Subject: Robot that works a swing by itself

Hello,

Our university motion laboratory wants a small two-legged robot that stands on a swing and pumps it from rest, by squatting and rocking its upper body as a child does. We need the robot and its swing as one rig, to study how timing builds the arc. We expect to order one a year.

It should reach at least 20 degrees each way. The hands hold on to the swing while it pumps, but must be able to let go, and each should then lift 0.1 kg. Please rate the seat for 45 N downward.

The swing hangs indoors from our frame by two M6 bolts, 306 mm apart on a level line 606.5 mm above a table. Nothing may come within 30 mm of the table anywhere in the arc. With its hands on, the rig must fit a bay 380 mm wide. The robot should stand no taller than 350 mm from its soles, and the whole rig should weigh under 5 kg so that one person can hang it.

We film from the side and track the limbs and the seat by software, so their outlines must stand out and the feet must stay in view. We also log the swing's angle, without adding drag, and need to line up that log with the video. Power comes from our 6 V, 30 A bench supply, with 165 W as the ceiling. A computer sends commands over a serial cable. One push on a stop button must cut power to every drive.

A small sheet-cutting and model-making workshop will build it. There is no money for moulds or dies, and one technician assembles it with hand tools. Cost matters: think of a modest department budget, with ordinary hobby-grade parts wherever they will do.

Regards,
The motion laboratory

**Design reasoning**

**What pumping asks of the body**

The robot must raise and lower its mass twice in each swing period and rock its chest once. I budget 1.3 kg for the robot and expect a period of about 1.33 s. A squat of 50° driven at twice the swing's frequency peaks at 25° × 2 × 2π / 1.33 s = 236°/s. A digital hobby servo at 430°/s covers that.

I limit the controller to 40° of arc. At the bottom of that arc everything weighs 1 + 2(1 − cos 40°) = 1.47 times its rest weight. Robot and ballast, 2.95 kg together, then press on the seat with 42 N, inside the 45 N rating. That rating allows the two 3.1 kg at most, so they must be weighed before release.

**Legs that squat without tipping**

A leg with servos at hip, knee and ankle needs six for the pair, and all must agree to keep the body upright. One parallelogram a leg keeps it upright by itself, but at 99 mm long it would carry the body 76 mm fore or aft in a 50° squat.

I stack two parallelograms in each leg: a 45 mm shank, 21 mm between the knee axes and a 54 mm thigh. Shank and thigh fold opposite ways, so at 50° the pelvis sinks 33 mm and moves only 8 mm aft. Four servos do it. Hips and ankles are plain pins, and M2 rods with ball links 21 mm behind them keep sole and pelvis level.

At the deepest 75°, pelvis, chest, arms and both hand loads come to about 1.15 kg above the thighs: 11.3 N × 54 mm × sin 75° = 0.59 N m. The lower knees lift the knee servos too, on a shorter 45 mm, and come to about 0.60. Two servos share each axis, 0.30 N m each against 0.35 rated. Left and right are trimmed to half a degree, because a mismatch can add 0.04 N m to one of them.

**Standing behind the bars**

Cords would let the seat twist and give the hands nothing firm to follow, so the seat hangs on two aluminium channels. The upper arms work in the same planes as these bars and would strike them if the robot stood mid-seat. It therefore stands at the rear, its ankles over the seat's edge and its soles bolted through the floor to a 3 mm aluminium plate underneath.

A box at the front holds 1.65 kg of sand and shot. At 56.5 mm ahead of the bars it balances 1.3 kg about 72 mm behind them. The rim lifts off for trimming. In the deepest squat the knees still pass 28 mm behind the box.

**Hands that hold on without a gripper**

A hand clamped to the bar would fight the legs as the body sinks, and a powered gripper adds a motor at the end of each arm. I use a pointed 5 mm finger in a 5.6 mm eye. The eye sits in an acetal grip on a ball slide, free to move 47 mm down and 13 mm up. Rolling the shoulder outward draws the finger out, and a 10 mm funnel guides it back. A released grip slides down to its lower stop, so the hands let go and take hold again in a squat of about 62°, where the grips already rest there.

Each arm has four servos: shoulder pitch, shoulder roll, upper arm and elbow. Roll is the hardest case, with the arm straight out sideways. The load is 0.98 N at 132 mm. Placing the arm's whole 0.22 kg at the elbow, 97 mm out, is pessimistic, and the sum is 0.34 N m against 0.35. With the waist that makes thirteen servos, all in one case size. The waist has a stronger version: 0.7 N m rated, 2.0 at stall.

**A pivot that runs free and reports its angle**

Two 608 bearings carry the shaft. The hanging 3.75 kg pulls 54 N at the bottom of a 40° arc, 27 N a bearing, so the size is chosen for an 8 mm shaft end and not for load. A potentiometer would rub. Instead a magnet on the shaft's end faces a sensor chip across 1.5 mm of air.

The beam is 50.8 mm aluminium angle, 330 mm long. Its upright leg takes the frame's bolts and doubles as the switch panel.

**Materials for a one-off**

Nearly everything is cut flat by laser, since a new outline costs only a drawing. Brackets are 1.52 mm 5052 aluminium, which bends cleanly at a 1.6 mm inside radius. Limb plates and chest are 2 mm cream ABS, about half the weight of that aluminium for the same area, joined by tenons and solvent cement. The seat is 4 mm clear acrylic, so the camera sees the feet. With 45 N at mid-span its floor bends at 45 × 176 / 4 ÷ (154 × 4² / 6) = 5 MPa.

Turned work is kept to shaft, axles, idlers and fingers, and milling mainly to bearing blocks and hubs. The cover over the switchgear is printed in nylon.

Each driven ABS plate takes its torque through the shanks of the horn's screws, in holes drilled to fit. Brass idlers carry the opposite plates, so a servo's output is not loaded from one side only. Shoulder pitch has no idler, and its bracket overhangs the servo's output.

**What the camera and the log need**

Black film edges the pale and clear panels, and green tape marks chosen spots. A small microphone on the chest hears a hand clap, which shows in both the video and the log. It costs one capsule, two wires and a small connector.

**Power, stopping and the tether**

Twelve servos stall at 2 A and the waist's at 2.5 A: 26.5 A, or 159 W. A 20 A fuse carries the short starting peak, and the supply can still open it. The stop button drops two relays in series, so either one alone cuts all drives. The second then shorts the servo rail, and the motors brake the fall.

Folding legs land on rubber rests against the knee servos. Rubber sleeves on steel pins stop tipping legs and the chest.

Supply and serial cables leave the beam in a loop between the bars, its crown hung from a mast on a rubber thread. Servo leads are left slack wherever they cross a joint.

**Assembly and service**

The pivot and switchgear go on the beam first, then bars, slides and seat. Legs, pelvis and chest are built as one trunk, set on the seat and bolted down with the legs powered and trimmed. The arms follow. The ballast, laid in with the seat, is trimmed last. Servos unscrew from their carriers, and films and marker panels peel off. The cemented chest and limb plates do not come apart.

**Check against the brief**

- Arc of 20°: to be tested. I estimate 26° after about forty swings.
- Hands that let go: provided for, but only in that deep squat; to be tested.
- Hand load of 0.1 kg: to be tested, as it leaves almost no margin. Shoulder roll needs 0.34 of 0.35 N m. I estimate that the waist needs its full 0.70 N m when leaning back with both loaded arms stretched aft. A knee servo can see 0.34 in the deepest squat. Weighed parts must confirm all three sums, or those joints need stronger servos.
- Seat load of 45 N: met on paper. The floor sees 5 MPa, or 10 if only half its length carries. Even tripled at a screw hole, that stays under half of acrylic's roughly 70 MPa. The cleats that hang it from the bars see 22.5 N × 12 mm ÷ (9.5 × 1.52² / 6) = 74 MPa at their bends, against a yield of at least 160 MPa.
- Frame bolts: met, two M6 clearance holes 306 mm apart.
- Table clearance of 30 mm: met. The bars hang 50 mm up, and the foot plate and soles swing to within 45 mm.
- Width of 380 mm with hands on: met, 330 mm. Arms stretched sideways can span about 480 mm.
- Height of 350 mm: met, 313 mm to the top of the tether plug.
- Mass under 5 kg: 4.1 kg budgeted. A cautious tally of robot 1.3, swing 0.8, ballast 1.65 and beam 0.7 gives 4.45 kg. To be weighed.
- Supply: met only if the servos keep to their rated currents, 159 W with every servo stalled and about 4 W more for relay coils and controller. That leaves only 2 W, so the stall currents have to be measured; if they run higher, the rig needs servos that draw less.
- Outlines and feet in view: provided for; tracking to be tested.
- Angle log and video timing: provided for, without contact at the pivot; to be tested.
- Stop: met, every drive loses power, but nothing holds the robot up afterwards. It sags onto its stops. I accept that to avoid brakes.
- Serial commands: provided for through a seven-pin inlet on the beam; to be tested.
- Workshop and hand tools: no piece made here needs a mould or die. Clinch nuts and studs need a press, so the workshop must set them before assembly.
- Cost: not costed. The parts list has to be priced, and the department asked for its budget figure.

The other weak spots are paired knee servos that can work against each other if the trim drifts, and horn screws that can only be snug in ABS and need checking.

design.py (build123d, millimetres) builds the pieces and their assembly, and ends with product, the parts list, where each made piece names the folder of its shop programs. Its other words: bodies: what moves as one, the first standing still; joins: how the copies of a body hold; joints: a tree, each at 0 in the pose drawn; stops: copies that meet at the end of a range; loops: pins that close a linkage; cables: drawn only; order: each copy with the way it comes from, and how far; show: about six seconds of the product at work; stands: false if it is held, hung or bolted down; mounted: what a wall, door or bench holds; carries: the load of its use; yearly: how many are made in a year; spec: the ratings, loads, sizes and flows of such a product; drives: what moves each axis; tools: tool points with their payload. Part 1 of 4:

FILE: design.py
"""A thirteen-servo biped that stands on a swing and pumps it. x forward, y to the robot's left, z up.

The bars hang plumb at x = 0. Heights count from their lower ends, which hang 50 mm over the table.
"""

from functools import cache
from math import acos, asin, atan2, cos, degrees, hypot, pi, radians, sin, tan

from build123d import *


RIGHT, LEFT = -1, 1
SIDES = {RIGHT: "right", LEFT: "left"}
UP, DOWN, FORE, AFT = (0, 0, 1), (0, 0, -1), (1, 0, 0), (-1, 0, 0)
BASE = (Align.CENTER, Align.CENTER, Align.MIN)
HANGING = (Align.CENTER, Align.CENTER, Align.MAX)

# Stock and holes
SHEET, BEND_R = 1.52, 1.6  # aluminium brackets
PLATE, PANEL, ACRYLIC = 2, 1.5, 4  # white ABS plates and marker panels, clear seat
FILM, FILM_PLAY = 0.2, 0.5  # adhesive film: black borders for the video tracker, green tape; its play between two walls
BORDER, WIDE_BORDER = 2.5, 7.5
TENON_PLAY = 0.2
CORNER, LEAD_IN = 2, 0.3
M2, M3, M4 = 2, 3, 4
M2_CLOSE, M2_CLEAR, M3_CLEAR, M4_CLEAR, M6_CLEAR = 2.2, 2.4, 3.4, 4.5, 6.6
M2_FIT, M3_FIT = 2.05, 3.1  # spotted through the horn, then drilled: these screws drive an ABS plate by their shanks
M2_WASHER, M3_WASHER = 0.3, 0.5  # ISO 7089
M3_SINK = 6.72  # ISO 10642
SQUARE_NUT_H = 1.8  # DIN 562 M3: it has 0.5 of play on each side in the bar's channel, and can't turn there
CLINCH_HOLE, CLINCH_SHANK, CLINCH_D, CLINCH_H = 4.2, 0.9, 6.3, 1.5  # self-clinching nut M3
TIE_W, TIE_T, TIE_HEAD, TIE_HOLE, TIE_SEAT = 2.5, 1, (3.6, 4.7), 3.5, 1.2  # cable tie; drawn tight, it lies TIE_SEAT off its hole's centre
STOP_PIN_D, BUFFER_D, BUFFER_BORE = 5, 9, 4.5  # a standoff with a rubber sleeve stretched over its whole length: the stop of waist and knees

# Robot servo without ears, of the standard width; origin on the output's axis in the case's top face, nose toward +x
SERVO_L, SERVO_W, SERVO_H, SERVO_NOSE = 39, 20, 30, 11
SERVO_MID = SERVO_NOSE - SERVO_L / 2
SERVO_PITCH = 21  # two servos side by side
SERVO_SEAMS = (6, 26)
VOLTS, SERVO_RATING, SERVO_AMPS = 6, {"rated": 0.35, "peak": 1.0, "speed": 430}, 2
WAIST_RATING, WAIST_AMPS = {"rated": 0.7, "peak": 2.0, "speed": 375}, 2.5  # the waist has the stronger servo in the same case
COLLAR_D, COLLAR_H = 13, 1.5
SPLINE_D, SPLINE_TOP, SPLINE_ROOT, SPLINE_TEETH = 5.9, 4.5, 4, 25
HORN_FACE, HORN_T, HORN_HUB = 5.5, 2.5, 9
ARM_HOLES = (8, 19)
DISC_D, DISC_CIRCLE = 19, 14
DISC_HOLES = [(DISC_CIRCLE / 2 * cos(a), DISC_CIRCLE / 2 * sin(a)) for a in (0, pi / 2, pi, 3 * pi / 2)]
FLOOR_HOLES = [(SERVO_MID + x, y) for x in (-16.5, 16.5) for y in (-7, 7)]  # M2
FLOOR_THREAD, OUTPUT_THREAD = 7.5, 7
LEAD_EXIT = 22  # under the top face
CARRIER_W = 19.4
IDLER_D, IDLER_FLANGE, JOURNAL_D, IDLER_BORE, IDLER_PLAY, RUNNING_PLAY = 7.5, 0.8, 5, 3.2, 0.2, 0.06
IDLER_FOOT, IDLER_FOOT_T, IDLER_PILOT, IDLER_EDGE = 12, 2, 2, 0.15  # the knees' long idlers stand on a foot, with a pilot in the carrier

# Seat and bars
SEAT_L, SEAT_HALF, SEAT_BOTTOM, SEAT_TOP = 154, 92, 1, 55
SEAT_H, SEAT_MID, FLOOR_Z = SEAT_TOP - SEAT_BOTTOM, (SEAT_TOP + SEAT_BOTTOM) / 2, 3.5
FLOOR_TOP, FLOOR_HALF = FLOOR_Z + ACRYLIC, SEAT_HALF - ACRYLIC
SEAT_TENON, SEAT_TENON_PITCH = 20, 56
BAR_W, BAR_DEPTH, BAR_WALL = 9.525, 7.938, 1.5
SEAT_BOLTS = (20.5, 39)
CLEAT_TOP, CLEAT_FOOT, CLEAT_BOLT_Y = 44, 17, 76  # ties the floor to each bar, as wide as the bar
FOOT_PLATE_L, FOOT_PLATE_HALF, FOOT_PLATE_BOLTS = 37, 79.5, [(-68, y) for y in (-71, 71)]  # backs the floor under both feet
STRIP_W, STRIP_Z = 11, 66
TAPE_X, TAPE_Y = (-56, -20), (-80, 32)
BOX_X, BOX_L, BOX_W, BOX_H, BOX_FLOOR = 56.5, 85, 132, 75, 3
BOX_TENON = 30
BOX_BOLTS = [(x, y) for x in (26, 66) for y in (-45, 45)]
RIM_PLAY = 0.3  # the rim lifts off
BAG_DOME, BALLAST_GRAMS = 6, 1650  # the ballast is what levels the swing

# Slides and grips
SLIDE_W, SLIDE_T, SLIDE_L, SLIDE_TOP = 16, 8, 100, 251
RUNNER_W, RUNNER_L, RUNNER_TOP = 11, 95, 239
SLIDE_BOLTS, RUNNER_HOLE = (214, 243), 224
SLIDE_RANGE = (-47, 13)
GRIP_L, GRIP_H, GRIP_T, GRIP_BOLTS = 42, 18, 4, 10
GRIP_EYES, GRIP_EYE, GRIP_FUNNEL = 28, 5.6, 10
GRIP_Y = SEAT_HALF - SLIDE_T - GRIP_T
GRIP_THROAT = GRIP_Y + GRIP_T - (GRIP_FUNNEL - GRIP_EYE) / 2  # where the funnel meets the eye

# Pivot
PIVOT_Z = 510
SHAFT_BODY, HUB_BORE, SLIP, PRESS = 11.112, 10, 0.03, 0.006  # 7/16 inch bar; the bearings' seats are k5
BEARING_BORE, BEARING_OD, BEARING_W, BEARING_RING = 8, 22, 7, 12.5  # 608
HUB_T, HUB_D, HUB_TAIL, HUB_L, HUB_BOLTS = 12, 22, 14, 88, (25, 80)  # round at the top, so that nothing pinches under the beam
HUB_PIN, HUB_PIN_L, HUB_PIN_WALL, HUB_PIN_SLOT = 3, 20, 0.6, 0.36  # slotted spring pin ISO 8752
BEAM_GAP = 18.5
BEAM_Z, BEAM_LEG, BEAM_WALL, BEAM_L, BEAM_MOUNTS = PIVOT_Z + BEAM_GAP, 50.8, 3, 330, 306
SWING_RANGE = round(90 + degrees(atan2(BEAM_GAP, BEAM_LEG / 2) - asin(HUB_TAIL / 2 / hypot(BEAM_GAP, BEAM_LEG / 2))), 1)  # until the hubs meet the beam
BLOCK_Y, BLOCK_W, BLOCK_T, BLOCK_DOWN, BLOCK_BORE, BLOCK_BOLTS, BLOCK_THREAD = SEAT_HALF + 10, 40, 12, 16, 18, 30, 9
SHAFT_SHOULDER, SHAFT_SEAT, SHAFT_END, SHAFT_STUB, SHAFT_LEAD = SEAT_HALF - HUB_T, BLOCK_Y + BEARING_W + 1, BLOCK_Y + BLOCK_T, 7.8, 0.5
MAGNET_D, MAGNET_H, POCKET_D, POCKET_DEPTH, DRILL_POINT = 6, 2.5, 6.1, 2, 0.3
ANGLE_BOARD, ANGLE_BOLTS, ANGLE_CHIP, ANGLE_STAND, AIR_GAP = 23, 16, 1.75, 3, 1.5  # AS5600 module: it reads through a gap of 0.5 to 3
ANGLE_HOLES = [(x * ANGLE_BOLTS / 2, z * ANGLE_BOLTS / 2) for x in (-1, 1) for z in (-1, 1)]
ANGLE_BRACKET_W, ANGLE_FOOT = 26, 16
PANEL_Z, PANEL_BACK = 28, BEAM_LEG / 2 - BEAM_WALL
POWER_Y, FUSE_Y, RELAY_YS, COIL_FUSE_Y, STOP_Y, START_Y, SERIAL_Y = -128, -98, (-70, -36), 32, 66, 100, 124
STOP_D, STOP_COLLAR, STOP_HEAD, STOP_RISE, STOP_DEEP, STOP_BLOCK = 22, 29.5, 30, 39, 47, 38
START_D, START_HEAD, START_CAP, START_THREAD, START_BLOCK, START_DEEP, START_TABS = 12, (14, 1.5), (9, 2.5), 12, 18, 23, 5
BLADE = (6.3, 0.8)  # flat tabs, DIN 46244
FUSE_D, FUSE_DEEP, FUSE_TABS = 16, 42, 6
FLAG_W, FLAG_T, FLAG_GRIP, FLAG_BARREL, FLAG_WIRE = 9, 5, 7.5, 9, 3  # insulated flag receptacle; its wire lies FLAG_WIRE behind the tab's tip
SP21, GX12, SLEEVE_D, SLEEVE_L = 21, 12, 4, 11
INLETS = {  # the sizes of SP21 and GX12 panel sockets
          SP21: {"flange": (26, 2.5), "front": 13, "back": 8.5, "cups": 15, "bore": 17, "pins": 2, "circle": 8, "pin": 3},
          GX12: {"flange": (15, 2), "front": 9.5, "back": 6.5, "cups": 10, "bore": 9.6, "pins": 7, "circle": 5.4, "pin": 0.9}}
RELAY_W, RELAY_H, RELAY_BLADE, RELAY_TAB, RELAY_TAB_T = 28, 25, 11, 15, 2.5  # ISO 7588 mini relay
RELAY_PINS = {"87": (0, -8.5, 0), "87a": (0, 0, 0), "30": (0, 8.5, 90), "85": (-8.5, 0, 90), "86": (8.5, 0, 90)}  # make, break, common, coil minus and plus
RELAY_SOCKET_W, RELAY_SOCKET_H, RELAY_CAVITY = 27, 20, (7, 4.4)
SPLICE, SPLICE_WAYS, SPLICE_PITCH, SPLICE_DEEP = (8.4, 30, 18.6), 5, 5.6, 11  # lever connector: the star point of ground
MAST_W, MAST_BOLTS, MAST_BEND, MAST_L, MAST_LEAN, MAST_EYE, MAST_EYE_D = 16, (22, 40), 112, 141, 70, 135, 3
GLAND_D, GLAND_X, GLAND_Y = 12, -13, 14
SPLICE_AT = (GLAND_X - 1.4, sum(RELAY_YS) / 2)
COVER_L, COVER_TOP, COVER_WALL, COVER_R, COVER_PLAY = 290, 80, 2, 4, 0.5
COVER_FOOT, COVER_SLOT = (16, 12, 3), 5
COVER_BOLTS = [(-10, side * (COVER_L + COVER_FOOT[1]) / 2) for side in SIDES]
COVER_NOTCH = (121.5, 5, 9)  # y, width, height: the angle sensor's lead comes in here

# Legs: two stacked parallelograms each. Sizes across are counted from the middle plane.
SOLE_X, SOLE_Y, SOLE_T = (-114, -58), (2, 56), 3.04
SOLE_MID = sum(SOLE_Y) / 2
TOE_BOLTS = [(-65, y) for y in (-16, 16)]  # both feet are bolted down
ANKLE_X, SHANK, THIGH, THIGH_LEAN = -77, 45, 54, 3
PIN_UP = 7  # hip and ankle pins over their yoke's base
ANKLE_Z = FLOOR_TOP + SOLE_T + PIN_UP
LOWER_KNEE_Z = ANKLE_Z + SHANK
KNEE_MID, UPPER_KNEE_Z = LOWER_KNEE_Z + SERVO_PITCH / 2, LOWER_KNEE_Z + SERVO_PITCH
HIP_X, HIP_Z = ANKLE_X + THIGH * sin(radians(THIGH_LEAN)), UPPER_KNEE_Z + THIGH * cos(radians(THIGH_LEAN))
KNEE_RANGE = (-15, 75)  # from upright; thigh and shank meet the knee's buffer at the one end, and lie on the servos at the other
LEG_IN, LEG_GAP, LUG_PLAY, KNEE_T = 4, 8.2, 0.3, 2.28
KNEE_FACE = LEG_IN + PLATE + LEG_GAP
KNEE_TOP = KNEE_FACE + KNEE_T + SERVO_H
LEG_OUT = KNEE_TOP + HORN_FACE
LUG_IN, LUG_OUT = LEG_IN - LUG_PLAY - SHEET, LEG_OUT + PLATE + LUG_PLAY
LUG_W, LUG_H, TAB_W, TAB_H = 15, 12, 14, 13
YOKE_BOLTS = [(0, -9), (0, 9), (-20, 0)]  # from the pin and the sole's middle
YOKE_TONGUE = (19, 35)
LINK_ROOT_R, LINK_TIP_R, LINK_CORNER, LINK_BARE = 9.5, 4.5, (17, -3.5), 7
LEG_WEB, LEG_WEB_T, LEG_WEB_FROM, WEB_TENON = 12, 4, 11, 8  # in the deepest squat it lies along the servo, from so far behind the knee's axis; it sweeps a radius of 28
REST_L, REST_W, REST_T = 8, 24, 2  # rubber, 40 Shore A, on the web's inner face
KNEE_STOP_X, KNEE_STOP_L, KNEE_EAR, INNER_EDGE = 14.5, 12, 9, 13.5  # the buffer stands on an ear of the carrier; the inner plates' root edges meet it
KNEE_TIE_AT, KNEE_TIE = (-31.8, 8), (3, 4.8)  # the knee's two leads, from midway between its axes, and the room that they take on the rear ear
AXLE_D, AXLE_JOURNAL, AXLE_THREAD = 5.5, 4, 6
ROD_BACK, ROD_UP = 21, 2
BALL_D, BALL_STAND, BALL_L, BALL_NECK = 4.8, 4.2, 6, 3.4
EYE_D, EYE_T, BALL_LINK_L, ROD_SHORT = 7.5, 3, 18, 7
ROD_Y = KNEE_FACE - BALL_STAND

# Pelvis
PELVIS_Z = HIP_Z + PIN_UP
TRAY_X, TRAY_HALF, TRAY_END_W = (-117, -54.5), 54, 98
TRAY_REAR_H, TRAY_REAR_W, TRAY_FRONT_H, TRAY_SIDE_H, TRAY_SIDE_L = 58, 76, 25, 21, 54
DRIVER_HOLE = 4  # behind the right panel, for the board's lower screws
BUSH_AT, BUSH_HOLE, BUSH_FLATS, BUSH_HEAD, BUSH_TAIL, BUSH_CORD = (-96, 42.5), 8, 7.3, (11, 4.8), 7.2, (5, 2.6)  # strain relief of each knee's two leads
PELVIS_PANEL_X, PELVIS_PANEL_Z, PELVIS_PANEL_L, PELVIS_PANEL_H = -86, 156.5, 60, 21
WAIST_X, WAIST_Z, WAIST_R, WAIST_RANGE = -64, 198, 12, (-25, 30)
IDLER_POST_W, IDLER_POST_FOOT, IDLER_POST_NECK, EAR_W, EAR_SPAN = 26, 30, 188, 7, (17, 29)
STOP_PIN_R, STOP_PIN_ANGLE, STOP_PIN_L = 24, 120, 8  # on the chest, between the idler post's ears
POST_W, POST_FOOT, POST_BOLTS = 29, 12, [(x, 8) for x in (-10, 10)]
STUD_L = 8  # self-clinching stud M3
POST_X, POST_H = WAIST_X + SERVO_MID, WAIST_Z - PELVIS_Z - SHEET
FUSE_BOX, FUSE_BOX_AT, FUSE_BOX_BOLTS = (20, 26, 34), (-21, 206), [(y, 195) for y in (-29, -13)]
FUSE_COVER = (4, 24, 18)  # opens aft, over the tray's wall
BACK_COVER_Z = (176, 201)  # the black plate behind the wall, under the fuse holder's screws

# Chest
CHEST_X, CHEST_HALF, CHEST_TOP, CHEST_PANEL_Z, CHEST_BOTTOM = (-132, -30), 50, 283, 236, 228.5
CHEST_IN = CHEST_HALF - PLATE
CHEST_L, CHEST_MID = CHEST_X[1] - CHEST_X[0], sum(CHEST_X) / 2
CHEST_BORDER, CHEST_SLOPE_X, CHEST_CHIN = 3.5, -107, (-33, 232)
CHEST_TENON, TOP_TENON_PITCH, END_TENON_Z = 20, 60, 258
WAIST_TOP = CHEST_IN - HORN_FACE
WAIST_FLOOR = WAIST_TOP - SERVO_H
STOP_PIN_AT = (WAIST_X + STOP_PIN_R * cos(radians(STOP_PIN_ANGLE)), WAIST_Z + STOP_PIN_R * sin(radians(STOP_PIN_ANGLE)))
SHOULDER_X, SHOULDER_Z, SHOULDER_RANGE = -71, 259, (-90, 90)
HANGER_X, HANGER_Y, HANGER_H, HANGER_FOOT = SHOULDER_X + SERVO_MID, CHEST_IN - SERVO_H, CHEST_TOP - PLATE - SHOULDER_Z, 23
HANGER_W, HANGER_BOLTS = 42, [(x, 26) for x in (-12, 12)]
TOP_SLOTS, TOP_SLOT_L, TOP_SLOT_W = (-109, -48), 60, 9
INLET_T, INLET_POINTS = 12, [(0, 231), (0, 262), (-7, 262), (-13, 242), (-6, 231)]
INLET_BOLTS = (237.5, 257.5)
SUPPLY_AT = (18, 247.5)  # y and z of the supply's socket, beside the pointed bracket
STAY_W, STAY_TIP_W, STAY_BOLTS, STAY_BEND_Z, STAY_L, STAY_LEAN = 24, 14, (269, 276), 285, 31, 29
HOOD_T, HOOD_W, HOOD_L, HOOD_NECK, SOCKET_L, SOCKET_BELOW, TIES = 16, 31, 34, 16, 13, 16, (5, 26)
TIE_BULGE, TIE_NOTCH = 6, (2, 3)
JACK_PITCH, JACK_D, JACK_SEAT, JACK_L = 25, 2.85, 7, 14  # D-sub 9 jack screws, 4-40 UNC
SUPPLY_D = 2.7  # fine-stranded cores of 2.5 mm2 in FEP, 32 A
SERIAL_SLOT = (-23, 263, 20, 7)  # y, z, length, width: the serial lead's plug goes through
SIDE_SLOT = (-78, 213, 12, 6)  # x, z, length, width: the legs' supply comes out here, 7 beyond the sweep of the shoulder's skirt
SIDE_TIE_Z, SIDE_TIE = 233.5, (5.6, SUPPLY_D)  # above the slot it is tied to the inside of the wall
MIC_AT, MIC_D, MIC_H, MIC_CLOTH = (-107.5, 267), 6, 2.2, (4.4, 0.2)  # hears the clap that sets the log against the video
LEAD_TAPE = [(-112, 272), (-106, 272), (-97, 285), (-99, 293), (-106, 292)]

# Boards: sockets are (x, y, angle) on their board
BOARD_T, BOARD_STAND = 1.6, 5
HEAD_BOARD, HEAD_HOLES = (46, 90), [(x, y) for x in (-16, 16) for y in (-36, 36)]
HEAD_Z = CHEST_TOP + BOARD_STAND
ANGLE_FACE = SHAFT_END - POCKET_DEPTH + MAGNET_H + AIR_GAP + ANGLE_CHIP
ANGLE_Y = ANGLE_FACE + BOARD_T + ANGLE_STAND + SHEET
ARM_SOCKET_PITCH, LEG_SOCKET_PITCH = 7.5, 7.2
ARM_SOCKETS = {side: [(16.5, side * ARM_SOCKET_PITCH * (k + 0.5), 0) for k in range(4)] for side in SIDES}
HEAD_LINK, HEAD_SERIAL, HEAD_MIC = (0, -27.5, 0), (-17.5, -18, 90), (7, -35.5, 0)
HEAD_POWER = [(-14, 17, -90), (-14, 3, -90)]  # terminals, their mouths aft: in, and on to the legs
NANO_AT, NANO_SIZE, NANO_ROWS, NANO_STAND = (0.5, 0, 180), (18, 43), 15.24, 8.5  # its USB socket faces the left edge, and nothing stands before it
SENSOR_AT, SENSOR_SIZE, SENSOR_PINS = (12, -44), (20, 9), (6.5, -42.2)
PELVIS_BOARD, PELVIS_BOARD_AT, PELVIS_HOLES = (41, 36), (-79.5, 167), [(x, z) for x in (-3, 17) for z in (-14.5, 14.5)]
LEG_SOCKETS = [(x, row * LEG_SOCKET_PITCH, 0) for x, rows in ((2.5, (0, 1)), (14, (-1, 0, 1))) for row in rows]
KNEE_SOCKETS, WAIST_SOCKET = {LEFT: LEG_SOCKETS[:2], RIGHT: LEG_SOCKETS[2:4]}, LEG_SOCKETS[4]
PELVIS_LINK, PELVIS_POWER = (-7.2, 0, 90), (-15.5, 9, 90)
XH_PITCH, XH_W, XH_H, XH_MATED, XH_WALL = 2.5, 5.75, 7, 9.8, 0.8  # JST XH
XT30_L, XT30_W, XT30_H, XT30_MATED, XT30_POLE, XT30_PIN = 10.2, 5.2, 10, 16, 2.5, 2.7  # Amass XT30
XT60_L, XT60_W, XT60_H, XT60_MATED, XT60_POLE, XT60_CUP, XT60_FLANGE, XT60_BOLTS = 16, 8.2, 11, 21, 3.6, 4, (34, 12, 3), 25  # Amass XT60, for a panel
TERMINAL_PITCH, TERMINAL_SPAN, TERMINAL_H, TERMINAL_MOUTH = 6.35, (-8, 4.5), 21.5, 5.5
PLUG_GRIP = 0.04

# Arms
ARM_X, ARM_Z, ARM_TOP = -66.5, 251.5, 104
ARM_FLOOR, ARM_GAP = ARM_TOP - SERVO_H, 2.5
ARM_IN, ARM_OUT = ARM_FLOOR - SHEET - ARM_GAP - PLATE, ARM_TOP + HORN_FACE
ROLL_Y, ROLL_Z, ROLL_FLOOR, ROLL_RANGE = 75, ARM_Z + SERVO_PITCH, ARM_X + SERVO_NOSE + 0.5, (0, 90)
CARRIER_RELIEF, CARRIER_LEAD_HOLE = 6, 6  # the round relief at the end of the shoulder carrier's bend, and the hole for the arm servo's lead
BRACKET_Y = CHEST_IN + HORN_FACE
BRACKET_REAR, BRACKET_FRONT = ROLL_FLOOR - SERVO_H - HORN_FACE - SHEET, ROLL_FLOOR + SHEET + ARM_GAP
BRACKET_SKIRT = [(-97, 260.5), (-97, 235), (-74, 229.5), (-50, 232), (-50, 260.5)]
SKIRT_R = 6  # its two corners sweep past the chest's wall, and are round
ARM_STRAIGHT, ARM_BENT, ARM_BEND, ARM_W, ARM_BENT_W, ARM_POINT, ARM_END = 53, 29, 45, 20, 18, 10, 8
ARM_RANGE, ELBOW_RANGE = (-45, 75), (-45, 75)
ARM_WEB, ARM_WEB_FROM = 24, 21
ELBOW_X, ELBOW_Z = ARM_X + ARM_BENT * sin(radians(ARM_BEND)), ARM_Z - ARM_STRAIGHT - ARM_BENT * cos(radians(ARM_BEND))
FOREARM_DROOP, ELBOW_SERVO_LEAN = 5.5, 17
FOREARM_L, FOREARM_UP, FOREARM_DOWN, FOREARM_HEEL, HAND_L, HAND_UP = 26.5, 9.5, 32, 14, 61, 8
FOREARM_WEB, FRAME_W, FRAME_DOWN = 17, 22, 10
IDLER_POST_Y = CHEST_IN - ARM_GAP - CLINCH_H
FINGER_D, FINGER_BODY, FINGER_TIP, FINGER_POINT, FINGER_SWAY = 5, 7.938, 66, (1, 5), 0.5
FINGER_SHOULDER = GRIP_THROAT + FINGER_SWAY  # its cone seats in the grip's funnel while the forearm is still 1.5 off the bar
FINGER_THREAD, FINGER_RELIEF, TOMMY_D, TOMMY_AT = 8, 1, 2, 12.5
FINGER_X, FINGER_L = -GRIP_EYES / 2, ARM_TOP - SHEET - FINGER_TIP
FINGER_U = (FINGER_X - ELBOW_X + FRAME_DOWN * sin(radians(FOREARM_DROOP))) / cos(radians(FOREARM_DROOP))
FINGER_Z = ELBOW_Z - FINGER_U * sin(radians(FOREARM_DROOP)) - FRAME_DOWN * cos(radians(FOREARM_DROOP))
GRIP_Z = FINGER_Z - (GRIP_EYE - FINGER_D) / 2  # the grip hangs on the finger


# ---------------------------------------------------------------- sketches that several pieces share

def strip(*points):
    """The section of bent sheet whose middle plane runs through the points."""
    with BuildSketch() as section:
        with BuildLine():
            FilletPolyline(*points, radius=BEND_R + SHEET / 2)
        trace(line_width=SHEET)
    return section.sketch


def shape(points):
    """A polygon through the points, whichever way round they run."""
    if sum(a[0] * b[1] - a[1] * b[0] for a, b in zip(points, points[1:] + points[:1])) < 0:
        points = points[::-1]
    with BuildSketch() as outline:
        Polygon(*points, align=None)
    return outline.sketch


def span(xs, ys):
    return shape([(xs[0], ys[0]), (xs[1], ys[0]), (xs[1], ys[1]), (xs[0], ys[1])])


def tangent(point, centre, radius, turn):
    """Where a line from the point touches the circle."""
    dx, dy = point[0] - centre[0], point[1] - centre[1]
    angle = atan2(dy, dx) + turn * acos(radius / hypot(dx, dy))
    return centre[0] + radius * cos(angle), centre[1] + radius * sin(angle)


def border(outline, width, keep=None):
    """A strip of film along the inside of an outline, or the part of it that lies in keep."""
    with BuildPart() as film:
        with BuildSketch():
            add(outline)
            offset(amount=-width, kind=Kind.INTERSECTION, mode=Mode.SUBTRACT)
            if keep:
                add(keep, mode=Mode.INTERSECT)
        extrude(amount=FILM)
    return film.part


def flat(outline, thickness):
    with BuildPart() as plate:
        extrude(outline, amount=thickness, dir=UP)
    return plate.part


def centred(width, height):
    return span((-width / 2, width / 2), (-height / 2, height / 2))


def rounded(outline, axis):
    """The outline with its two last corners along the axis rounded."""
    with BuildSketch() as sketch:
        add(outline)
        fillet(sketch.vertices().group_by(axis)[-1], CORNER)
    return sketch.sketch


# ---------------------------------------------------------------- pivot

@cache
def make_beam():
    with BuildPart() as beam:
        with BuildSketch(Plane.XZ):
            with Locations((BEAM_LEG / 2, 0)):
                Rectangle(BEAM_LEG, BEAM_WALL, align=(Align.MAX, Align.MIN))
                Rectangle(BEAM_WALL, BEAM_LEG, align=(Align.MAX, Align.MIN))
        extrude(amount=BEAM_L / 2, both=True)
        with BuildSketch():
            with GridLocations(BLOCK_BOLTS, 2 * BLOCK_Y + BLOCK_T, 2, 2):
                Circle(M4_CLEAR / 2)
            with Locations((0, ANGLE_Y + ANGLE_FOOT / 2)), GridLocations(ANGLE_BOLTS, 0, 2, 1):
                Circle(M3_CLEAR / 2)
            with Locations((GLAND_X, -GLAND_Y), (GLAND_X, GLAND_Y)):
                Circle(GLAND_D / 2)
            with Locations(*COVER_BOLTS):
                Circle(CLINCH_HOLE / 2)
        extrude(amount=BEAM_WALL, mode=Mode.SUBTRACT)
        with BuildSketch(Plane.YZ.offset(BEAM_LEG / 2)):
            for y, hole in ((STOP_Y, STOP_D + 0.5), (START_Y, START_D + 0.2), (FUSE_Y, FUSE_D + 0.5), (COIL_FUSE_Y, FUSE_D + 0.5), (POWER_Y, SP21 + 0.5), (SERIAL_Y, GX12 + 0.2),
                            (-BEAM_MOUNTS / 2, M6_CLEAR), (BEAM_MOUNTS / 2, M6_CLEAR)):
                with Locations((y, PANEL_Z)):
                    Circle(hole / 2)
            with Locations(*[(y, BEAM_WALL + RELAY_TAB / 2) for y in RELAY_YS]):
                Circle(CLINCH_HOLE / 2)
            with Locations(*[(0, z) for z in MAST_BOLTS]):
                Circle(M3_CLEAR / 2)
        extrude(amount=-BEAM_WALL, mode=Mode.SUBTRACT)
    return beam.part


@cache
def make_beam_cover():
    """Shuts the angle over the switchgear; it is lifted, and then drawn off aft under the mast. z counts from the beam's underside."""
    ahead = (Align.MIN, Align.CENTER, Align.MIN)
    with BuildPart() as cover:
        with Locations((0, 0, BEAM_WALL)):
            Box(BEAM_LEG, COVER_L, COVER_TOP - BEAM_WALL, align=BASE)
        fillet(cover.edges().filter_by(Axis.Y).group_by(Axis.Z)[-1], COVER_R)
        offset(amount=-COVER_WALL, openings=cover.faces().sort_by(Axis.Z)[0])
        with Locations((PANEL_BACK - COVER_PLAY, 0, 0)):  # the beam's upright is the lower part of its front
            Box(BEAM_LEG, COVER_L, BEAM_LEG + COVER_PLAY, align=ahead, mode=Mode.SUBTRACT)
        with Locations((PANEL_BACK - SHEET - COVER_PLAY, 0, 0)):  # the mast
            Box(BEAM_LEG, MAST_W + 2 * COVER_PLAY, COVER_TOP, align=ahead, mode=Mode.SUBTRACT)
        with Locations((-BEAM_LEG / 2, COVER_NOTCH[0], BEAM_WALL)):
            Box(COVER_WALL, *COVER_NOTCH[1:], align=ahead, mode=Mode.SUBTRACT)
        with BuildSketch(Plane.XY.offset(BEAM_WALL)) as feet, Locations(*COVER_BOLTS):
            Rectangle(*COVER_FOOT[:2])
            SlotOverall(COVER_SLOT, M3_CLEAR, rotation=90, mode=Mode.SUBTRACT)
            fillet(feet.vertices().group_by(Axis.Y)[0] + feet.vertices().group_by(Axis.Y)[-1], CORNER)
        extrude(amount=COVER_FOOT[2])
    return cover.part


def on_mast(along):
    """x and z of a point on the mast's sloping arm."""
    return -SHEET / 2 - along * sin(radians(MAST_LEAN)), MAST_BEND + along * cos(radians(MAST_LEAN))


@cache
def make_tether_mast():
    """Reaches aft over the robot; the tether's bow hangs from its eye. Its foot lies on x = 0, z counts from the beam's underside."""
    eye = on_mast(MAST_EYE)
    with BuildPart() as mast:
        extrude(Plane.XZ * strip((-SHEET / 2, MAST_BOLTS[0] - MAST_W / 2), on_mast(0), on_mast(MAST_L)), amount=MAST_W / 2, both=True)
        fillet([e for e in mast.edges() if e.length < SHEET + 0.01 and e.center().Z > eye[1]], 2 * CORNER)
        with BuildSketch(Plane.YZ), Locations(*[(0, z) for z in MAST_BOLTS]):
            Circle(CLINCH_HOLE / 2)
        extrude(amount=-SHEET, mode=Mode.SUBTRACT)
        with Locations(Location((eye[0], 0, eye[1]), (0, 90 - MAST_LEAN, 0))):
            Cylinder(MAST_EYE_D / 2, 2 * SHEET, mode=Mode.SUBTRACT)
    return mast.part


@cache
def make_bearing_block():
    with BuildPart() as block:
        with BuildSketch() as outline:
            add(span((-BLOCK_W / 2, BLOCK_W / 2), (-BLOCK_DOWN, BEAM_GAP)))
            fillet(outline.vertices().group_by(Axis.Y)[0], 3 * CORNER)
            Circle(BLOCK_BORE / 2, mode=Mode.SUBTRACT)
        extrude(amount=-BLOCK_T)
        Cylinder(BEARING_OD / 2, BEARING_W, align=HANGING, mode=Mode.SUBTRACT)  # seat of a 608
        chamfer(block.faces().sort_by(Axis.Z)[-1].inner_wires()[0].edges(), LEAD_IN)
        with Locations(*[Location((x, BEAM_GAP, -BLOCK_T / 2), (-90, 0, 0)) for x in (-BLOCK_BOLTS / 2, BLOCK_BOLTS / 2)]):
            Hole(M4 / 2, BLOCK_THREAD)
    return block.part


@cache
def make_hub():
    with BuildPart() as hub:
        with BuildSketch() as outline:
            Circle(HUB_D / 2)
            add(span((-HUB_TAIL / 2, HUB_TAIL / 2), (-HUB_L, 0)))
            fillet([v for v in outline.vertices() if v.Y < -1], 2.5 * CORNER)
            Circle(HUB_BORE / 2, mode=Mode.SUBTRACT)
            with Locations(*[(0, -down) for down in HUB_BOLTS]):
                Circle(M3 / 2, mode=Mode.SUBTRACT)
        extrude(amount=HUB_T / 2, both=True)
        chamfer([e for e in hub.edges().filter_by(GeomType.CIRCLE) if e.is_closed and e.radius > M3], LEAD_IN)
        Cylinder(HUB_PIN / 2, HUB_D + 1, rotation=(0, 90, 0), mode=Mode.SUBTRACT)
    return hub.part


@cache
def make_shaft():
    with BuildPart() as shaft:
        Cylinder((BEARING_BORE + PRESS) / 2, 2 * SHAFT_SEAT)  # seats of two 608
        chamfer(shaft.edges().sort_by(Axis.Z)[0], LEAD_IN)
        with Locations((0, 0, SHAFT_SEAT)):
            Cone((BEARING_BORE + PRESS) / 2, SHAFT_STUB / 2, SHAFT_LEAD, align=BASE)
        Cylinder(SHAFT_STUB / 2, SHAFT_END, align=BASE)
        Cylinder((HUB_BORE - SLIP) / 2, 2 * BLOCK_Y)
        chamfer(shaft.edges().filter_by(GeomType.CIRCLE).group_by(SortBy.RADIUS)[-1], LEAD_IN)
        Cylinder(SHAFT_BODY / 2, 2 * SHAFT_SHOULDER)
        with Locations(*[Location((0, 0, side * (SHAFT_SHOULDER + HUB_T / 2)), (0, 90, 0)) for side in SIDES]):
            Cylinder(HUB_PIN / 2, SHAFT_BODY, mode=Mode.SUBTRACT)
        with Locations((0, 0, SHAFT_END - POCKET_DEPTH)):  # the magnet's pocket
            Cylinder(POCKET_D / 2, POCKET_DEPTH, align=BASE, mode=Mode.SUBTRACT)
            Cone(0, POCKET_D / 2, DRILL_POINT * POCKET_D, align=HANGING, mode=Mode.SUBTRACT)
    return shaft.part


@cache
def make_sensor_bracket():
    """Origin on the swing's axis, in the outer face."""
    foot = BEAM_GAP - SHEET / 2
    with BuildPart() as bracket:
        extrude(Plane.YZ * strip((-SHEET / 2, -ANGLE_BRACKET_W / 2), (-SHEET / 2, foot), (ANGLE_FOOT - 3, foot)), amount=ANGLE_BRACKET_W / 2, both=True)
        fillet(bracket.edges().filter_by(Axis.Y).group_by(Axis.Z)[0], CORNER)
        with BuildSketch(Plane.XZ), Locations(*ANGLE_HOLES):
            Circle(CLINCH_HOLE / 2)
        extrude(amount=SHEET, mode=Mode.SUBTRACT)
        with Locations((0, ANGLE_FOOT / 2, BEAM_GAP)), GridLocations(ANGLE_BOLTS, 0, 2, 1):
            Hole(CLINCH_HOLE / 2, SHEET)
    return bracket.part


# ---------------------------------------------------------------- swing

BAR_TOP = PIVOT_Z - HUB_BOLTS[0] + 8


@cache
def make_bar():
    """The web's back lies on y = 0 and the flanges point to +y; z as in the product."""
    with BuildPart() as bar:
        with BuildSketch():
            Rectangle(BAR_W, BAR_DEPTH, align=(Align.CENTER, Align.MIN))
            with Locations((0, BAR_WALL)):
                Rectangle(BAR_W - 2 * BAR_WALL, BAR_DEPTH, align=(Align.CENTER, Align.MIN), mode=Mode.SUBTRACT)
        extrude(amount=BAR_TOP)
        with BuildSketch(Plane.XZ):
            with Locations(*[(0, z) for z in SLIDE_BOLTS + SEAT_BOLTS], *[(0, PIVOT_Z - down) for down in HUB_BOLTS]):
                Circle(M3_CLEAR / 2)
        extrude(amount=-BAR_WALL, mode=Mode.SUBTRACT)
    return bar.part


@cache
def make_bar_strip():
    return flat(span((-STRIP_W / 2, STRIP_W / 2), (STRIP_Z, BAR_TOP)), FILM)


@cache
def make_seat_side():
    with BuildPart() as side:
        with BuildSketch():
            with Locations((0, SEAT_MID)):
                RectangleRounded(SEAT_L, SEAT_H, CORNER)
            with Locations((0, FLOOR_Z + (ACRYLIC + TENON_PLAY) / 2)), GridLocations(SEAT_TENON_PITCH, 0, 3, 1):
                Rectangle(SEAT_TENON + TENON_PLAY, ACRYLIC + TENON_PLAY, mode=Mode.SUBTRACT)
            with Locations(*[(0, z) for z in SEAT_BOLTS]):
                Circle(M3_CLEAR / 2, mode=Mode.SUBTRACT)
        extrude(amount=ACRYLIC)
    return side.part


TOE_HOLES = [(x, side * SOLE_MID + y) for side in SIDES for x, y in TOE_BOLTS]


@cache
def make_seat_floor():
    with BuildPart() as floor:
        with BuildSketch():
            Rectangle(SEAT_L, 2 * FLOOR_HALF)
            with GridLocations(SEAT_TENON_PITCH, 0, 3, 1):
                Rectangle(SEAT_TENON, 2 * SEAT_HALF)
            with Locations(*BOX_BOLTS, *TOE_HOLES, *FOOT_PLATE_BOLTS, *[(0, side * CLEAT_BOLT_Y) for side in SIDES]):
                Circle(M3_CLEAR / 2, mode=Mode.SUBTRACT)
        extrude(amount=ACRYLIC)
    return floor.part


@cache
def make_seat_cleat():
    """Its back lies on y = 0 and its foot on z = 0, toward -y."""
    with BuildPart() as cleat:
        extrude(Plane.YZ * strip((-SHEET / 2, CLEAT_TOP - FLOOR_TOP), (-SHEET / 2, SHEET / 2), (-CLEAT_FOOT, SHEET / 2)), amount=BAR_W / 2, both=True)
        fillet([e for e in cleat.edges() if e.length < SHEET + 0.01 and (e.center().Z > SEAT_BOLTS[1] - FLOOR_TOP or e.center().Y < 0.01 - CLEAT_FOOT)], CORNER)
        with BuildSketch(Plane.XZ), Locations(*[(0, z - FLOOR_TOP) for z in SEAT_BOLTS]):
            Circle(M3_CLEAR / 2)
        extrude(amount=SHEET, mode=Mode.SUBTRACT)
        with Locations((0, CLEAT_BOLT_Y - FLOOR_HALF, SHEET)):
            Hole(CLINCH_HOLE / 2, SHEET)
    return cleat.part


@cache
def make_foot_plate():
    """The toe screws clamp the acrylic between it and the soles. x and y as in the product."""
    with BuildPart() as plate:
        with BuildSketch(), Locations(((FOOT_PLATE_L - SEAT_L) / 2, 0)):
            RectangleRounded(FOOT_PLATE_L, 2 * FOOT_PLATE_HALF, CORNER)
        extrude(amount=SOLE_T)
        with Locations(*[Location((x, y, 0), (180, 0, 0)) for x, y in TOE_HOLES + FOOT_PLATE_BOLTS]):
            CounterSinkHole(M3_CLEAR / 2, M3_SINK / 2, counter_sink_angle=90)
    return plate.part


@cache
def make_seat_border():
    """Half of the frame on a side's outer face: it ends at the bar."""
    return border(centred(SEAT_L, SEAT_H), WIDE_BORDER + 1, rounded(span((BAR_W / 2 + 0.1, SEAT_L / 2), (-SEAT_H / 2, SEAT_H / 2)), Axis.X))


@cache
def make_inner_border():
    cleat = centred(BAR_W + 2 * FILM_PLAY, 2 * CLEAT_TOP)
    return border(span((-SEAT_L / 2, SEAT_L / 2), (FLOOR_TOP - WIDE_BORDER + 3, SEAT_TOP)), WIDE_BORDER, rounded(span((-SEAT_L / 2, SEAT_L / 2), (FLOOR_TOP, SEAT_TOP)), Axis.Y) - cleat)


@cache
def make_floor_border():
    """Open at the rear, where the foot plate lies."""
    half = FLOOR_HALF - FILM_PLAY
    return border(span((-SEAT_L, SEAT_L / 2), (-half, half)), WIDE_BORDER, centred(SEAT_L, 2 * half))


@cache
def make_floor_tape():
    return flat(span(TAPE_X, TAPE_Y), FILM)


@cache
def make_box_side():
    with BuildPart() as side:
        with BuildSketch():
            Rectangle(BOX_L, BOX_H)
            with GridLocations(BOX_L, 0, 2, 1):
                Rectangle(2 * PLATE, BOX_TENON + TENON_PLAY, mode=Mode.SUBTRACT)
            with Locations((0, -BOX_H / 2)):
                Rectangle(BOX_TENON + TENON_PLAY, 2 * BOX_FLOOR, mode=Mode.SUBTRACT)
        extrude(amount=PLATE)
    return side.part


@cache
def make_box_end():
    with BuildPart() as end:
        with BuildSketch():
            Rectangle(BOX_W - 2 * PLATE, BOX_H)
            Rectangle(BOX_W, BOX_TENON)
            with Locations((0, -BOX_H / 2)):
                Rectangle(BOX_TENON + TENON_PLAY, 2 * BOX_FLOOR, mode=Mode.SUBTRACT)
        extrude(amount=PLATE)
    return end.part


@cache
def make_box_floor():
    with BuildPart() as floor:
        with BuildSketch():
            Rectangle(BOX_L - 2 * PLATE, BOX_W - 2 * PLATE)
            Rectangle(BOX_L, BOX_TENON)
            Rectangle(BOX_TENON, BOX_W)
        extrude(amount=BOX_FLOOR)
        with Locations(*[(x - BOX_X, y, BOX_FLOOR) for x, y in BOX_BOLTS]):
            CounterSinkHole(M3_CLEAR / 2, M3_SINK / 2, counter_sink_angle=90)
    return floor.part


def rim_frame(inset):
    with BuildPart() as frame:
        with BuildSketch():
            Rectangle(BOX_L - 2 * inset, BOX_W - 2 * inset)
            RectangleRounded(BOX_L - 2 * WIDE_BORDER, BOX_W - 2 * WIDE_BORDER, CORNER, mode=Mode.SUBTRACT)
        extrude(amount=PLATE)
    return frame.part


@cache
def make_box_rim():
    return rim_frame(0)


@cache
def make_rim_spigot():
    """Cemented under the rim, it drops between the walls."""
    return rim_frame(PLATE + RIM_PLAY)


@cache
def make_box_side_border():
    return border(centred(BOX_L, BOX_H), WIDE_BORDER + 1)


@cache
def make_box_end_border():
    return border(centred(BOX_W, BOX_H), WIDE_BORDER + 1)


@cache
def make_grip():
    with BuildPart() as grip:
        with BuildSketch():
            RectangleRounded(GRIP_L, GRIP_H, 2 * CORNER)
            with GridLocations(0, GRIP_BOLTS, 1, 2):
                Circle(M3_CLEAR / 2, mode=Mode.SUBTRACT)
        extrude(amount=GRIP_T)
        with Locations((0, 0, GRIP_T)), GridLocations(GRIP_EYES, 0, 2, 1):
            CounterSinkHole(GRIP_EYE / 2, GRIP_FUNNEL / 2, counter_sink_angle=90)
    return grip.part


# ---------------------------------------------------------------- legs

@cache
def make_sole():
    """Origin under the ankle's pin."""
    with BuildPart() as sole:
        with BuildSketch() as outline:
            add(span([x - ANKLE_X for x in SOLE_X], [y - SOLE_MID for y in SOLE_Y]))
            fillet(outline.vertices(), CORNER / 2)
            with Locations(*[(x - ANKLE_X, y) for x, y in TOE_BOLTS]):
                Circle(CLINCH_HOLE / 2, mode=Mode.SUBTRACT)
        extrude(amount=SOLE_T)
        with Locations(*[Location((x, y, 0), (180, 0, 0)) for x, y in YOKE_BOLTS]):
            CounterSinkHole(M3_CLEAR / 2, M3_SINK / 2, counter_sink_angle=90)
    return sole.part


@cache
def make_sole_border():
    return flat(span((SOLE_X[0] + CORNER / 2, SOLE_X[1] - CORNER / 2), (0, SOLE_T)), FILM)


@cache
def make_left_yoke():
    """The fork of the left ankle and, turned over, of the right hip. y as in the product."""
    inner, outer, tab, base = LUG_IN + SHEET / 2, LUG_OUT + SHEET / 2, KNEE_FACE + SHEET / 2, SHEET / 2
    with BuildPart() as yoke:
        extrude(Plane.YZ * strip((inner, LUG_H), (inner, base), (outer, base), (outer, LUG_H)), amount=LUG_W / 2, both=True)
        extrude(Plane.YZ.offset(-ROD_BACK) * strip((tab, TAB_H), (tab, base), (YOKE_TONGUE[1], base)), amount=TAB_W / 2, both=True)
        extrude(span((-ROD_BACK, 0), YOKE_TONGUE), amount=SHEET, dir=UP)
        fillet([e for e in yoke.edges().filter_by(Axis.Y) if e.center().Z >= LUG_H - 0.01], CORNER / 2)
        with BuildSketch(Plane.XZ):
            with Locations((0, PIN_UP), (-ROD_BACK, PIN_UP + ROD_UP)):
                Circle(M2_CLOSE / 2)
        extrude(amount=-(LUG_OUT + SHEET), mode=Mode.SUBTRACT)
        with Locations(*[(x, SOLE_MID + y, SHEET) for x, y in YOKE_BOLTS]):
            Hole(CLINCH_HOLE / 2, SHEET)
    return yoke.part


@cache
def make_right_yoke():
    with BuildPart() as yoke:
        add(mirror(make_left_yoke(), Plane.XZ, mode=Mode.PRIVATE))
    return yoke.part


WEB_ON_LINK = Location((0, 0), -KNEE_RANGE[1]) * Pos(-LEG_WEB_FROM - LEG_WEB / 2, SERVO_W / 2 + REST_T)  # the middle of its inner face, y outward
STOP_EDGE = degrees(atan2(-SERVO_PITCH / 2, KNEE_STOP_X) - acos((LINK_ROOT_R + BUFFER_D / 2) / hypot(SERVO_PITCH / 2, KNEE_STOP_X))) - KNEE_RANGE[0]  # the way that it faces
INNER_CORNER = tuple((Location((0, 0), STOP_EDGE) * Pos(LINK_ROOT_R, INNER_EDGE)).position)[:2]


def link_outline(length, corner=LINK_CORNER):
    """A kite: round about the knee's axis and the pin, with a corner in front."""
    lean = asin((LINK_ROOT_R - LINK_TIP_R) / length)
    with BuildSketch() as outline:
        Circle(LINK_ROOT_R)
        with Locations((0, length)):
            Circle(LINK_TIP_R)
        add(shape([tangent(corner, (0, 0), LINK_ROOT_R, -1), corner, tangent(corner, (0, length), LINK_TIP_R, 1),
                   (-LINK_TIP_R * cos(lean), length + LINK_TIP_R * sin(lean)), (-LINK_ROOT_R * cos(lean), LINK_ROOT_R * sin(lean))]))
    return outline.sketch


def link_plate(length, on_horn):
    with BuildPart() as plate:
        with BuildSketch():
            add(link_outline(length, LINK_CORNER if on_horn else INNER_CORNER))
            with Locations(WEB_ON_LINK):
                Rectangle(WEB_TENON + TENON_PLAY, 2 * LEG_WEB_T, align=(Align.CENTER, Align.MIN), mode=Mode.SUBTRACT)
            with Locations((0, length)):
                Circle(AXLE_JOURNAL / 2, mode=Mode.SUBTRACT)
            Circle((M3_FIT if on_horn else JOURNAL_D) / 2, mode=Mode.SUBTRACT)
            if on_horn:
                with Locations(*[(0, r) for r in ARM_HOLES]):
                    Circle(M2_FIT / 2, mode=Mode.SUBTRACT)
        extrude(amount=PLATE)
    return plate.part


def link_border(length):
    """Both long edges, joined by a bar short of the lug."""
    with BuildPart() as film:
        with BuildSketch():
            add(link_outline(length))
            with BuildSketch(mode=Mode.PRIVATE) as window:
                add(link_outline(length))
                offset(amount=-BORDER, kind=Kind.INTERSECTION)
                add(span((-length, length), (-length, length - LINK_BARE - BORDER)), mode=Mode.INTERSECT)
            add(window.sketch, mode=Mode.SUBTRACT)
            add(shape([(-length, 3), (0, 3), (length, LINK_CORNER[1] - 8), (length, length - LINK_BARE), (-length, length - LINK_BARE)]), mode=Mode.INTERSECT)
        extrude(amount=FILM)
    return film.part


@cache
def make_outer_thigh():
    return link_plate(THIGH, True)


@cache
def make_inner_thigh():
    return link_plate(THIGH, False)


@cache
def make_outer_shank():
    return link_plate(SHANK, True)


@cache
def make_inner_shank():
    return link_plate(SHANK, False)


@cache
def make_thigh_border():
    return link_border(THIGH)


@cache
def make_shank_border():
    return link_border(SHANK)


def web(length, between, thickness):
    with BuildPart() as plate:
        with BuildSketch():
            Rectangle(length, between)
            Rectangle(WEB_TENON, between + 2 * PLATE)
        extrude(amount=thickness)
    return plate.part


@cache
def make_leg_web():
    return web(LEG_WEB, LEG_OUT - LEG_IN - PLATE, LEG_WEB_T)


@cache
def make_knee_carrier():
    """Origin midway between the two knee axes. The buffer stands on its front ear, and the leads are tied to the rear one."""
    with BuildPart() as carrier:
        with BuildSketch():
            with Locations((SERVO_MID, 0)):
                RectangleRounded(SERVO_L, SERVO_PITCH + SERVO_W, CORNER)
            SlotCenterToCenter(2 * KNEE_STOP_X, KNEE_EAR)
            with Locations((KNEE_TIE_AT[0] - KNEE_TIE[0] / 2, KNEE_TIE_AT[1])):
                RectangleRounded(KNEE_EAR, KNEE_EAR, CORNER, align=(Align.MIN, Align.CENTER))
                with Locations((KNEE_TIE[0] + TIE_SEAT, 0)):
                    Circle(TIE_HOLE / 2, mode=Mode.SUBTRACT)
            with Locations((KNEE_STOP_X, 0)):
                Circle(M3_CLEAR / 2, mode=Mode.SUBTRACT)
            with GridLocations(0, SERVO_PITCH, 1, 2):
                Circle(JOURNAL_D / 2, mode=Mode.SUBTRACT)  # the idler's pilot
                with Locations(*FLOOR_HOLES):
                    Circle(M2_CLEAR / 2, mode=Mode.SUBTRACT)
            with Locations((-ROD_BACK, 0)), GridLocations(0, SERVO_PITCH - 2 * ROD_UP, 1, 2):
                Circle(M2 / 2, mode=Mode.SUBTRACT)
        extrude(amount=KNEE_T)
    return carrier.part


@cache
def make_knee_rest():
    with BuildPart() as rest:
        with BuildSketch():
            RectangleRounded(REST_L, REST_W, CORNER / 2)
        extrude(amount=REST_T)
    return rest.part

AXLE_L, AXLE_SHOULDER = LUG_OUT - LUG_IN - SHEET, LUG_PLAY + PLATE + 0.1


@cache
def make_axle():
    with BuildPart() as axle:
        Cylinder((AXLE_JOURNAL - RUNNING_PLAY) / 2, AXLE_L)
        chamfer(axle.edges().filter_by(GeomType.CIRCLE), 0.3)
        Cylinder(AXLE_D / 2, AXLE_L - 2 * AXLE_SHOULDER)
        with Locations((0, 0, AXLE_L / 2), Location((0, 0, -AXLE_L / 2), (180, 0, 0))):
            Hole(M2 / 2, AXLE_THREAD)
    return axle.part


KNEE_IDLER_L = LEG_GAP + PLATE + IDLER_PLAY
KNEE_IDLER_STEPS = [(JOURNAL_D - SLIP, -IDLER_PILOT, 0), (IDLER_FOOT, 0, IDLER_FOOT_T), (IDLER_D, IDLER_FOOT_T, LEG_GAP - IDLER_PLAY),
                    (JOURNAL_D - RUNNING_PLAY, LEG_GAP - IDLER_PLAY, KNEE_IDLER_L)]  # diameter, from, to: pilot, foot, body, journal


@cache
def make_knee_idler():
    """The pivot opposite a knee servo's output. Its foot lies on z = 0; a washer keeps the link plate on its journal."""
    with BuildPart() as idler:
        for d, start, end in KNEE_IDLER_STEPS:
            with Locations((0, 0, start)):
                Cylinder(d / 2, end - start, align=BASE)
        chamfer(idler.edges().group_by(Axis.Z)[0], LEAD_IN)
        chamfer(idler.edges().group_by(Axis.Z)[-1], IDLER_EDGE)  # small, to leave the washer a seat
        Hole(IDLER_BORE / 2)
    return idler.part


@cache
def make_arm_idler():
    """The pivot opposite a servo's output: it goes in through the link plate and stands on the carrier."""
    length = ARM_GAP + PLATE + IDLER_PLAY
    with BuildPart() as bush:
        Cylinder((JOURNAL_D - RUNNING_PLAY) / 2, length, align=BASE)
        chamfer(bush.edges().sort_by(Axis.Z)[0], 0.3)
        with Locations((0, 0, length)):
            Cylinder(IDLER_D / 2, IDLER_FLANGE, align=BASE)
        Hole(IDLER_BORE / 2)
    return bush.part


# ---------------------------------------------------------------- pelvis and chest

TRAY_MID = sum(TRAY_X) / 2
POST_STUDS = [(POST_X + x, RIGHT * (WAIST_FLOOR - y)) for x, y in POST_BOLTS]


def two_flats(d, flats):
    with BuildSketch() as outline:
        Circle(d / 2)
        Rectangle(d + 1, flats, mode=Mode.INTERSECT)
    return outline.sketch


@cache
def make_pelvis_tray():
    """x and y as in the product, the underside on z = 0."""
    rear, front, side, base = TRAY_X[0] + SHEET / 2, TRAY_X[1] - SHEET / 2, TRAY_HALF - SHEET / 2, SHEET / 2
    with BuildPart() as tray:
        extrude(Plane.XZ * strip((rear, TRAY_FRONT_H), (rear, base), (front, base), (front, TRAY_FRONT_H)), amount=TRAY_END_W / 2, both=True)
        extrude(Plane.YZ.offset(TRAY_MID) * strip((-side, TRAY_SIDE_H), (-side, base), (side, base), (side, TRAY_SIDE_H)), amount=TRAY_SIDE_L / 2, both=True)
        with BuildSketch(Plane.YZ.offset(TRAY_X[0])):
            add(shape([(-TRAY_END_W / 2, TRAY_FRONT_H), (TRAY_END_W / 2, TRAY_FRONT_H), (TRAY_REAR_W / 2, TRAY_REAR_H), (-TRAY_REAR_W / 2, TRAY_REAR_H)]))
            with Locations(*[(y, z - PELVIS_Z) for y, z in FUSE_BOX_BOLTS]):
                Circle(M3_CLEAR / 2, mode=Mode.SUBTRACT)
        extrude(amount=SHEET)
        fillet([e for e in tray.edges() if e.length < SHEET + 0.01 and e.center().Z > TRAY_SIDE_H - 0.01 and (e.center().X > rear + 1 or e.center().Z > TRAY_REAR_H - 0.01)], CORNER)
        with BuildSketch():
            for hand in SIDES:
                with Locations(*[(HIP_X + x, hand * (SOLE_MID + y)) for x, y in YOKE_BOLTS]):
                    Circle(M3_CLEAR / 2)
                with Locations((BUSH_AT[0], hand * BUSH_AT[1])):
                    add(two_flats(BUSH_HOLE, BUSH_FLATS))
            with Locations(*POST_STUDS):
                Circle(M3 / 2)
        extrude(amount=SHEET, mode=Mode.SUBTRACT)
        with BuildSketch(Plane.XZ.offset(TRAY_HALF)):
            with Locations(*[(PELVIS_BOARD_AT[0] + x, PELVIS_BOARD_AT[1] + z - PELVIS_Z) for x, z in PELVIS_HOLES if z < 0]):
                Circle(DRIVER_HOLE / 2)
        extrude(amount=-SHEET, mode=Mode.SUBTRACT)
    return tray.part


@cache
def make_back_cover():
    """In the product's y and z."""
    with BuildPart() as cover:
        with BuildSketch():
            with Locations((FUSE_BOX_AT[0], sum(BACK_COVER_Z) / 2)):
                RectangleRounded(FUSE_BOX[1], BACK_COVER_Z[1] - BACK_COVER_Z[0], CORNER)
            with Locations(*FUSE_BOX_BOLTS):
                Circle(M3_CLEAR / 2, mode=Mode.SUBTRACT)
        extrude(amount=PLATE)
    return cover.part


@cache
def make_pelvis_panel():
    return flat(centred(PELVIS_PANEL_L, PELVIS_PANEL_H), PANEL)


@cache
def make_pelvis_border():
    return border(centred(PELVIS_PANEL_L, PELVIS_PANEL_H), BORDER)


@cache
def make_waist_post():
    """The servo's floor lies on y = 0, toward -y; the foot points to +y."""
    with BuildPart() as post:
        extrude(Plane.YZ * strip((SHEET / 2, POST_H), (SHEET / 2, SHEET / 2), (POST_FOOT, SHEET / 2)), amount=POST_W / 2, both=True)
        with BuildSketch(Plane.XZ):
            with Locations((0, POST_H)):
                RectangleRounded(SERVO_L, SERVO_W, CORNER)
        extrude(amount=-SHEET)
        with BuildSketch(Plane.XZ):
            with Locations(*[(x - SERVO_MID, POST_H + z) for x, z in FLOOR_HOLES]):
                Circle(M2_CLEAR / 2)
            with Locations(*[(PELVIS_BOARD_AT[0] + x - POST_X, PELVIS_BOARD_AT[1] + z - PELVIS_Z - SHEET) for x, z in PELVIS_HOLES]):
                Circle(M2_CLEAR / 2)
        extrude(amount=-SHEET, mode=Mode.SUBTRACT)
        with Locations(*[(x, y, SHEET) for x, y in POST_BOLTS]):
            Hole(M3_CLEAR / 2, SHEET)
    return post.part


def ear(limit, hand):
    """Root, tip and outer corner of the ear that the buffer meets at that end of the waist's range."""
    frame = Location((WAIST_X, WAIST_Z), STOP_PIN_ANGLE - limit)
    return [tuple((frame * Pos(r, hand * (BUFFER_D / 2 + out))).position)[:2] for r, out in ((EAR_SPAN[0], 0), (EAR_SPAN[1], 0), (EAR_SPAN[1], EAR_W))]


@cache
def make_idler_post():
    """Carries the waist's left pivot and its two stops, and stands under two screws of the hip's yoke. In the product's coordinates."""
    wall, foot = IDLER_POST_Y - SHEET / 2, PELVIS_Z + 1.5 * SHEET
    rear, front = ear(WAIST_RANGE[0], 1), ear(WAIST_RANGE[1], -1)
    with BuildPart() as post:
        extrude(Plane.YZ.offset(HIP_X) * strip((wall, IDLER_POST_NECK), (wall, foot), (IDLER_POST_Y - IDLER_POST_FOOT, foot)), amount=IDLER_POST_W / 2, both=True)
        with BuildSketch(Plane.XZ.offset(-IDLER_POST_Y)) as head:
            add(shape([(HIP_X - IDLER_POST_W / 2, IDLER_POST_NECK), (HIP_X + IDLER_POST_W / 2, IDLER_POST_NECK), (front[2][0], WAIST_Z - EAR_W), *front[::-1], *rear]))
            fillet([v for v in head.vertices() if v.Y > IDLER_POST_NECK + 1], CORNER)
            with Locations((WAIST_X, WAIST_Z)):
                Circle(CLINCH_HOLE / 2, mode=Mode.SUBTRACT)
        extrude(amount=SHEET)
        with Locations(*[(HIP_X, SOLE_MID + y, foot + SHEET / 2) for _, y in YOKE_BOLTS[:2]]):
            Hole(M3_CLEAR / 2, SHEET)
    return post.part


def chest_outline():
    """A side of the chest with its sloping waist plate, in the product's x and z."""
    slope, front = (CHEST_SLOPE_X, CHEST_BOTTOM), WAIST_X + WAIST_R
    with BuildSketch() as outline:
        add(shape([(CHEST_X[0], CHEST_TOP), (CHEST_X[0], CHEST_BOTTOM), slope, tangent(slope, (WAIST_X, WAIST_Z), WAIST_R, 1), (front, WAIST_Z),
                   (front, CHEST_BOTTOM), CHEST_CHIN, (CHEST_X[1], CHEST_PANEL_Z), (CHEST_X[1], CHEST_TOP)]))
        with Locations((WAIST_X, WAIST_Z)):
            Circle(WAIST_R)
    return outline.sketch


def chest_plate(on_horn):
    with BuildPart() as side:
        with BuildSketch():
            add(chest_outline())
            with Locations((CHEST_MID, CHEST_TOP)), GridLocations(TOP_TENON_PITCH, 0, 2, 1):
                Rectangle(CHEST_TENON + TENON_PLAY, 2 * PLATE, mode=Mode.SUBTRACT)
            with Locations(*[(x, END_TENON_Z) for x in CHEST_X]):
                Rectangle(2 * PLATE, CHEST_TENON + TENON_PLAY, mode=Mode.SUBTRACT)
            with Locations((SHOULDER_X, SHOULDER_Z)):
                Circle(DISC_D / 2 + 0.5, mode=Mode.SUBTRACT)
            with Locations((WAIST_X, WAIST_Z)):
                Circle((M3_FIT if on_horn else JOURNAL_D) / 2, mode=Mode.SUBTRACT)
            if on_horn:
                with Locations(*[(WAIST_X + x, WAIST_Z + z) for x, z in DISC_HOLES]):
                    Circle(M2_FIT / 2, mode=Mode.SUBTRACT)
                with Locations(SIDE_SLOT[:2]):
                    SlotOverall(*SIDE_SLOT[2:], rotation=90, mode=Mode.SUBTRACT)
                with Locations((SIDE_SLOT[0], SIDE_TIE_Z)), GridLocations(SIDE_TIE[0] + 2 * TIE_SEAT, 0, 2, 1):
                    Circle(TIE_HOLE / 2, mode=Mode.SUBTRACT)
            else:
                with Locations(STOP_PIN_AT):
                    Circle(M3_FIT / 2, mode=Mode.SUBTRACT)
        extrude(amount=PLATE)
    return side.part


@cache
def make_chest_side():
    return chest_plate(True)


@cache
def make_idler_chest_side():
    return chest_plate(False)
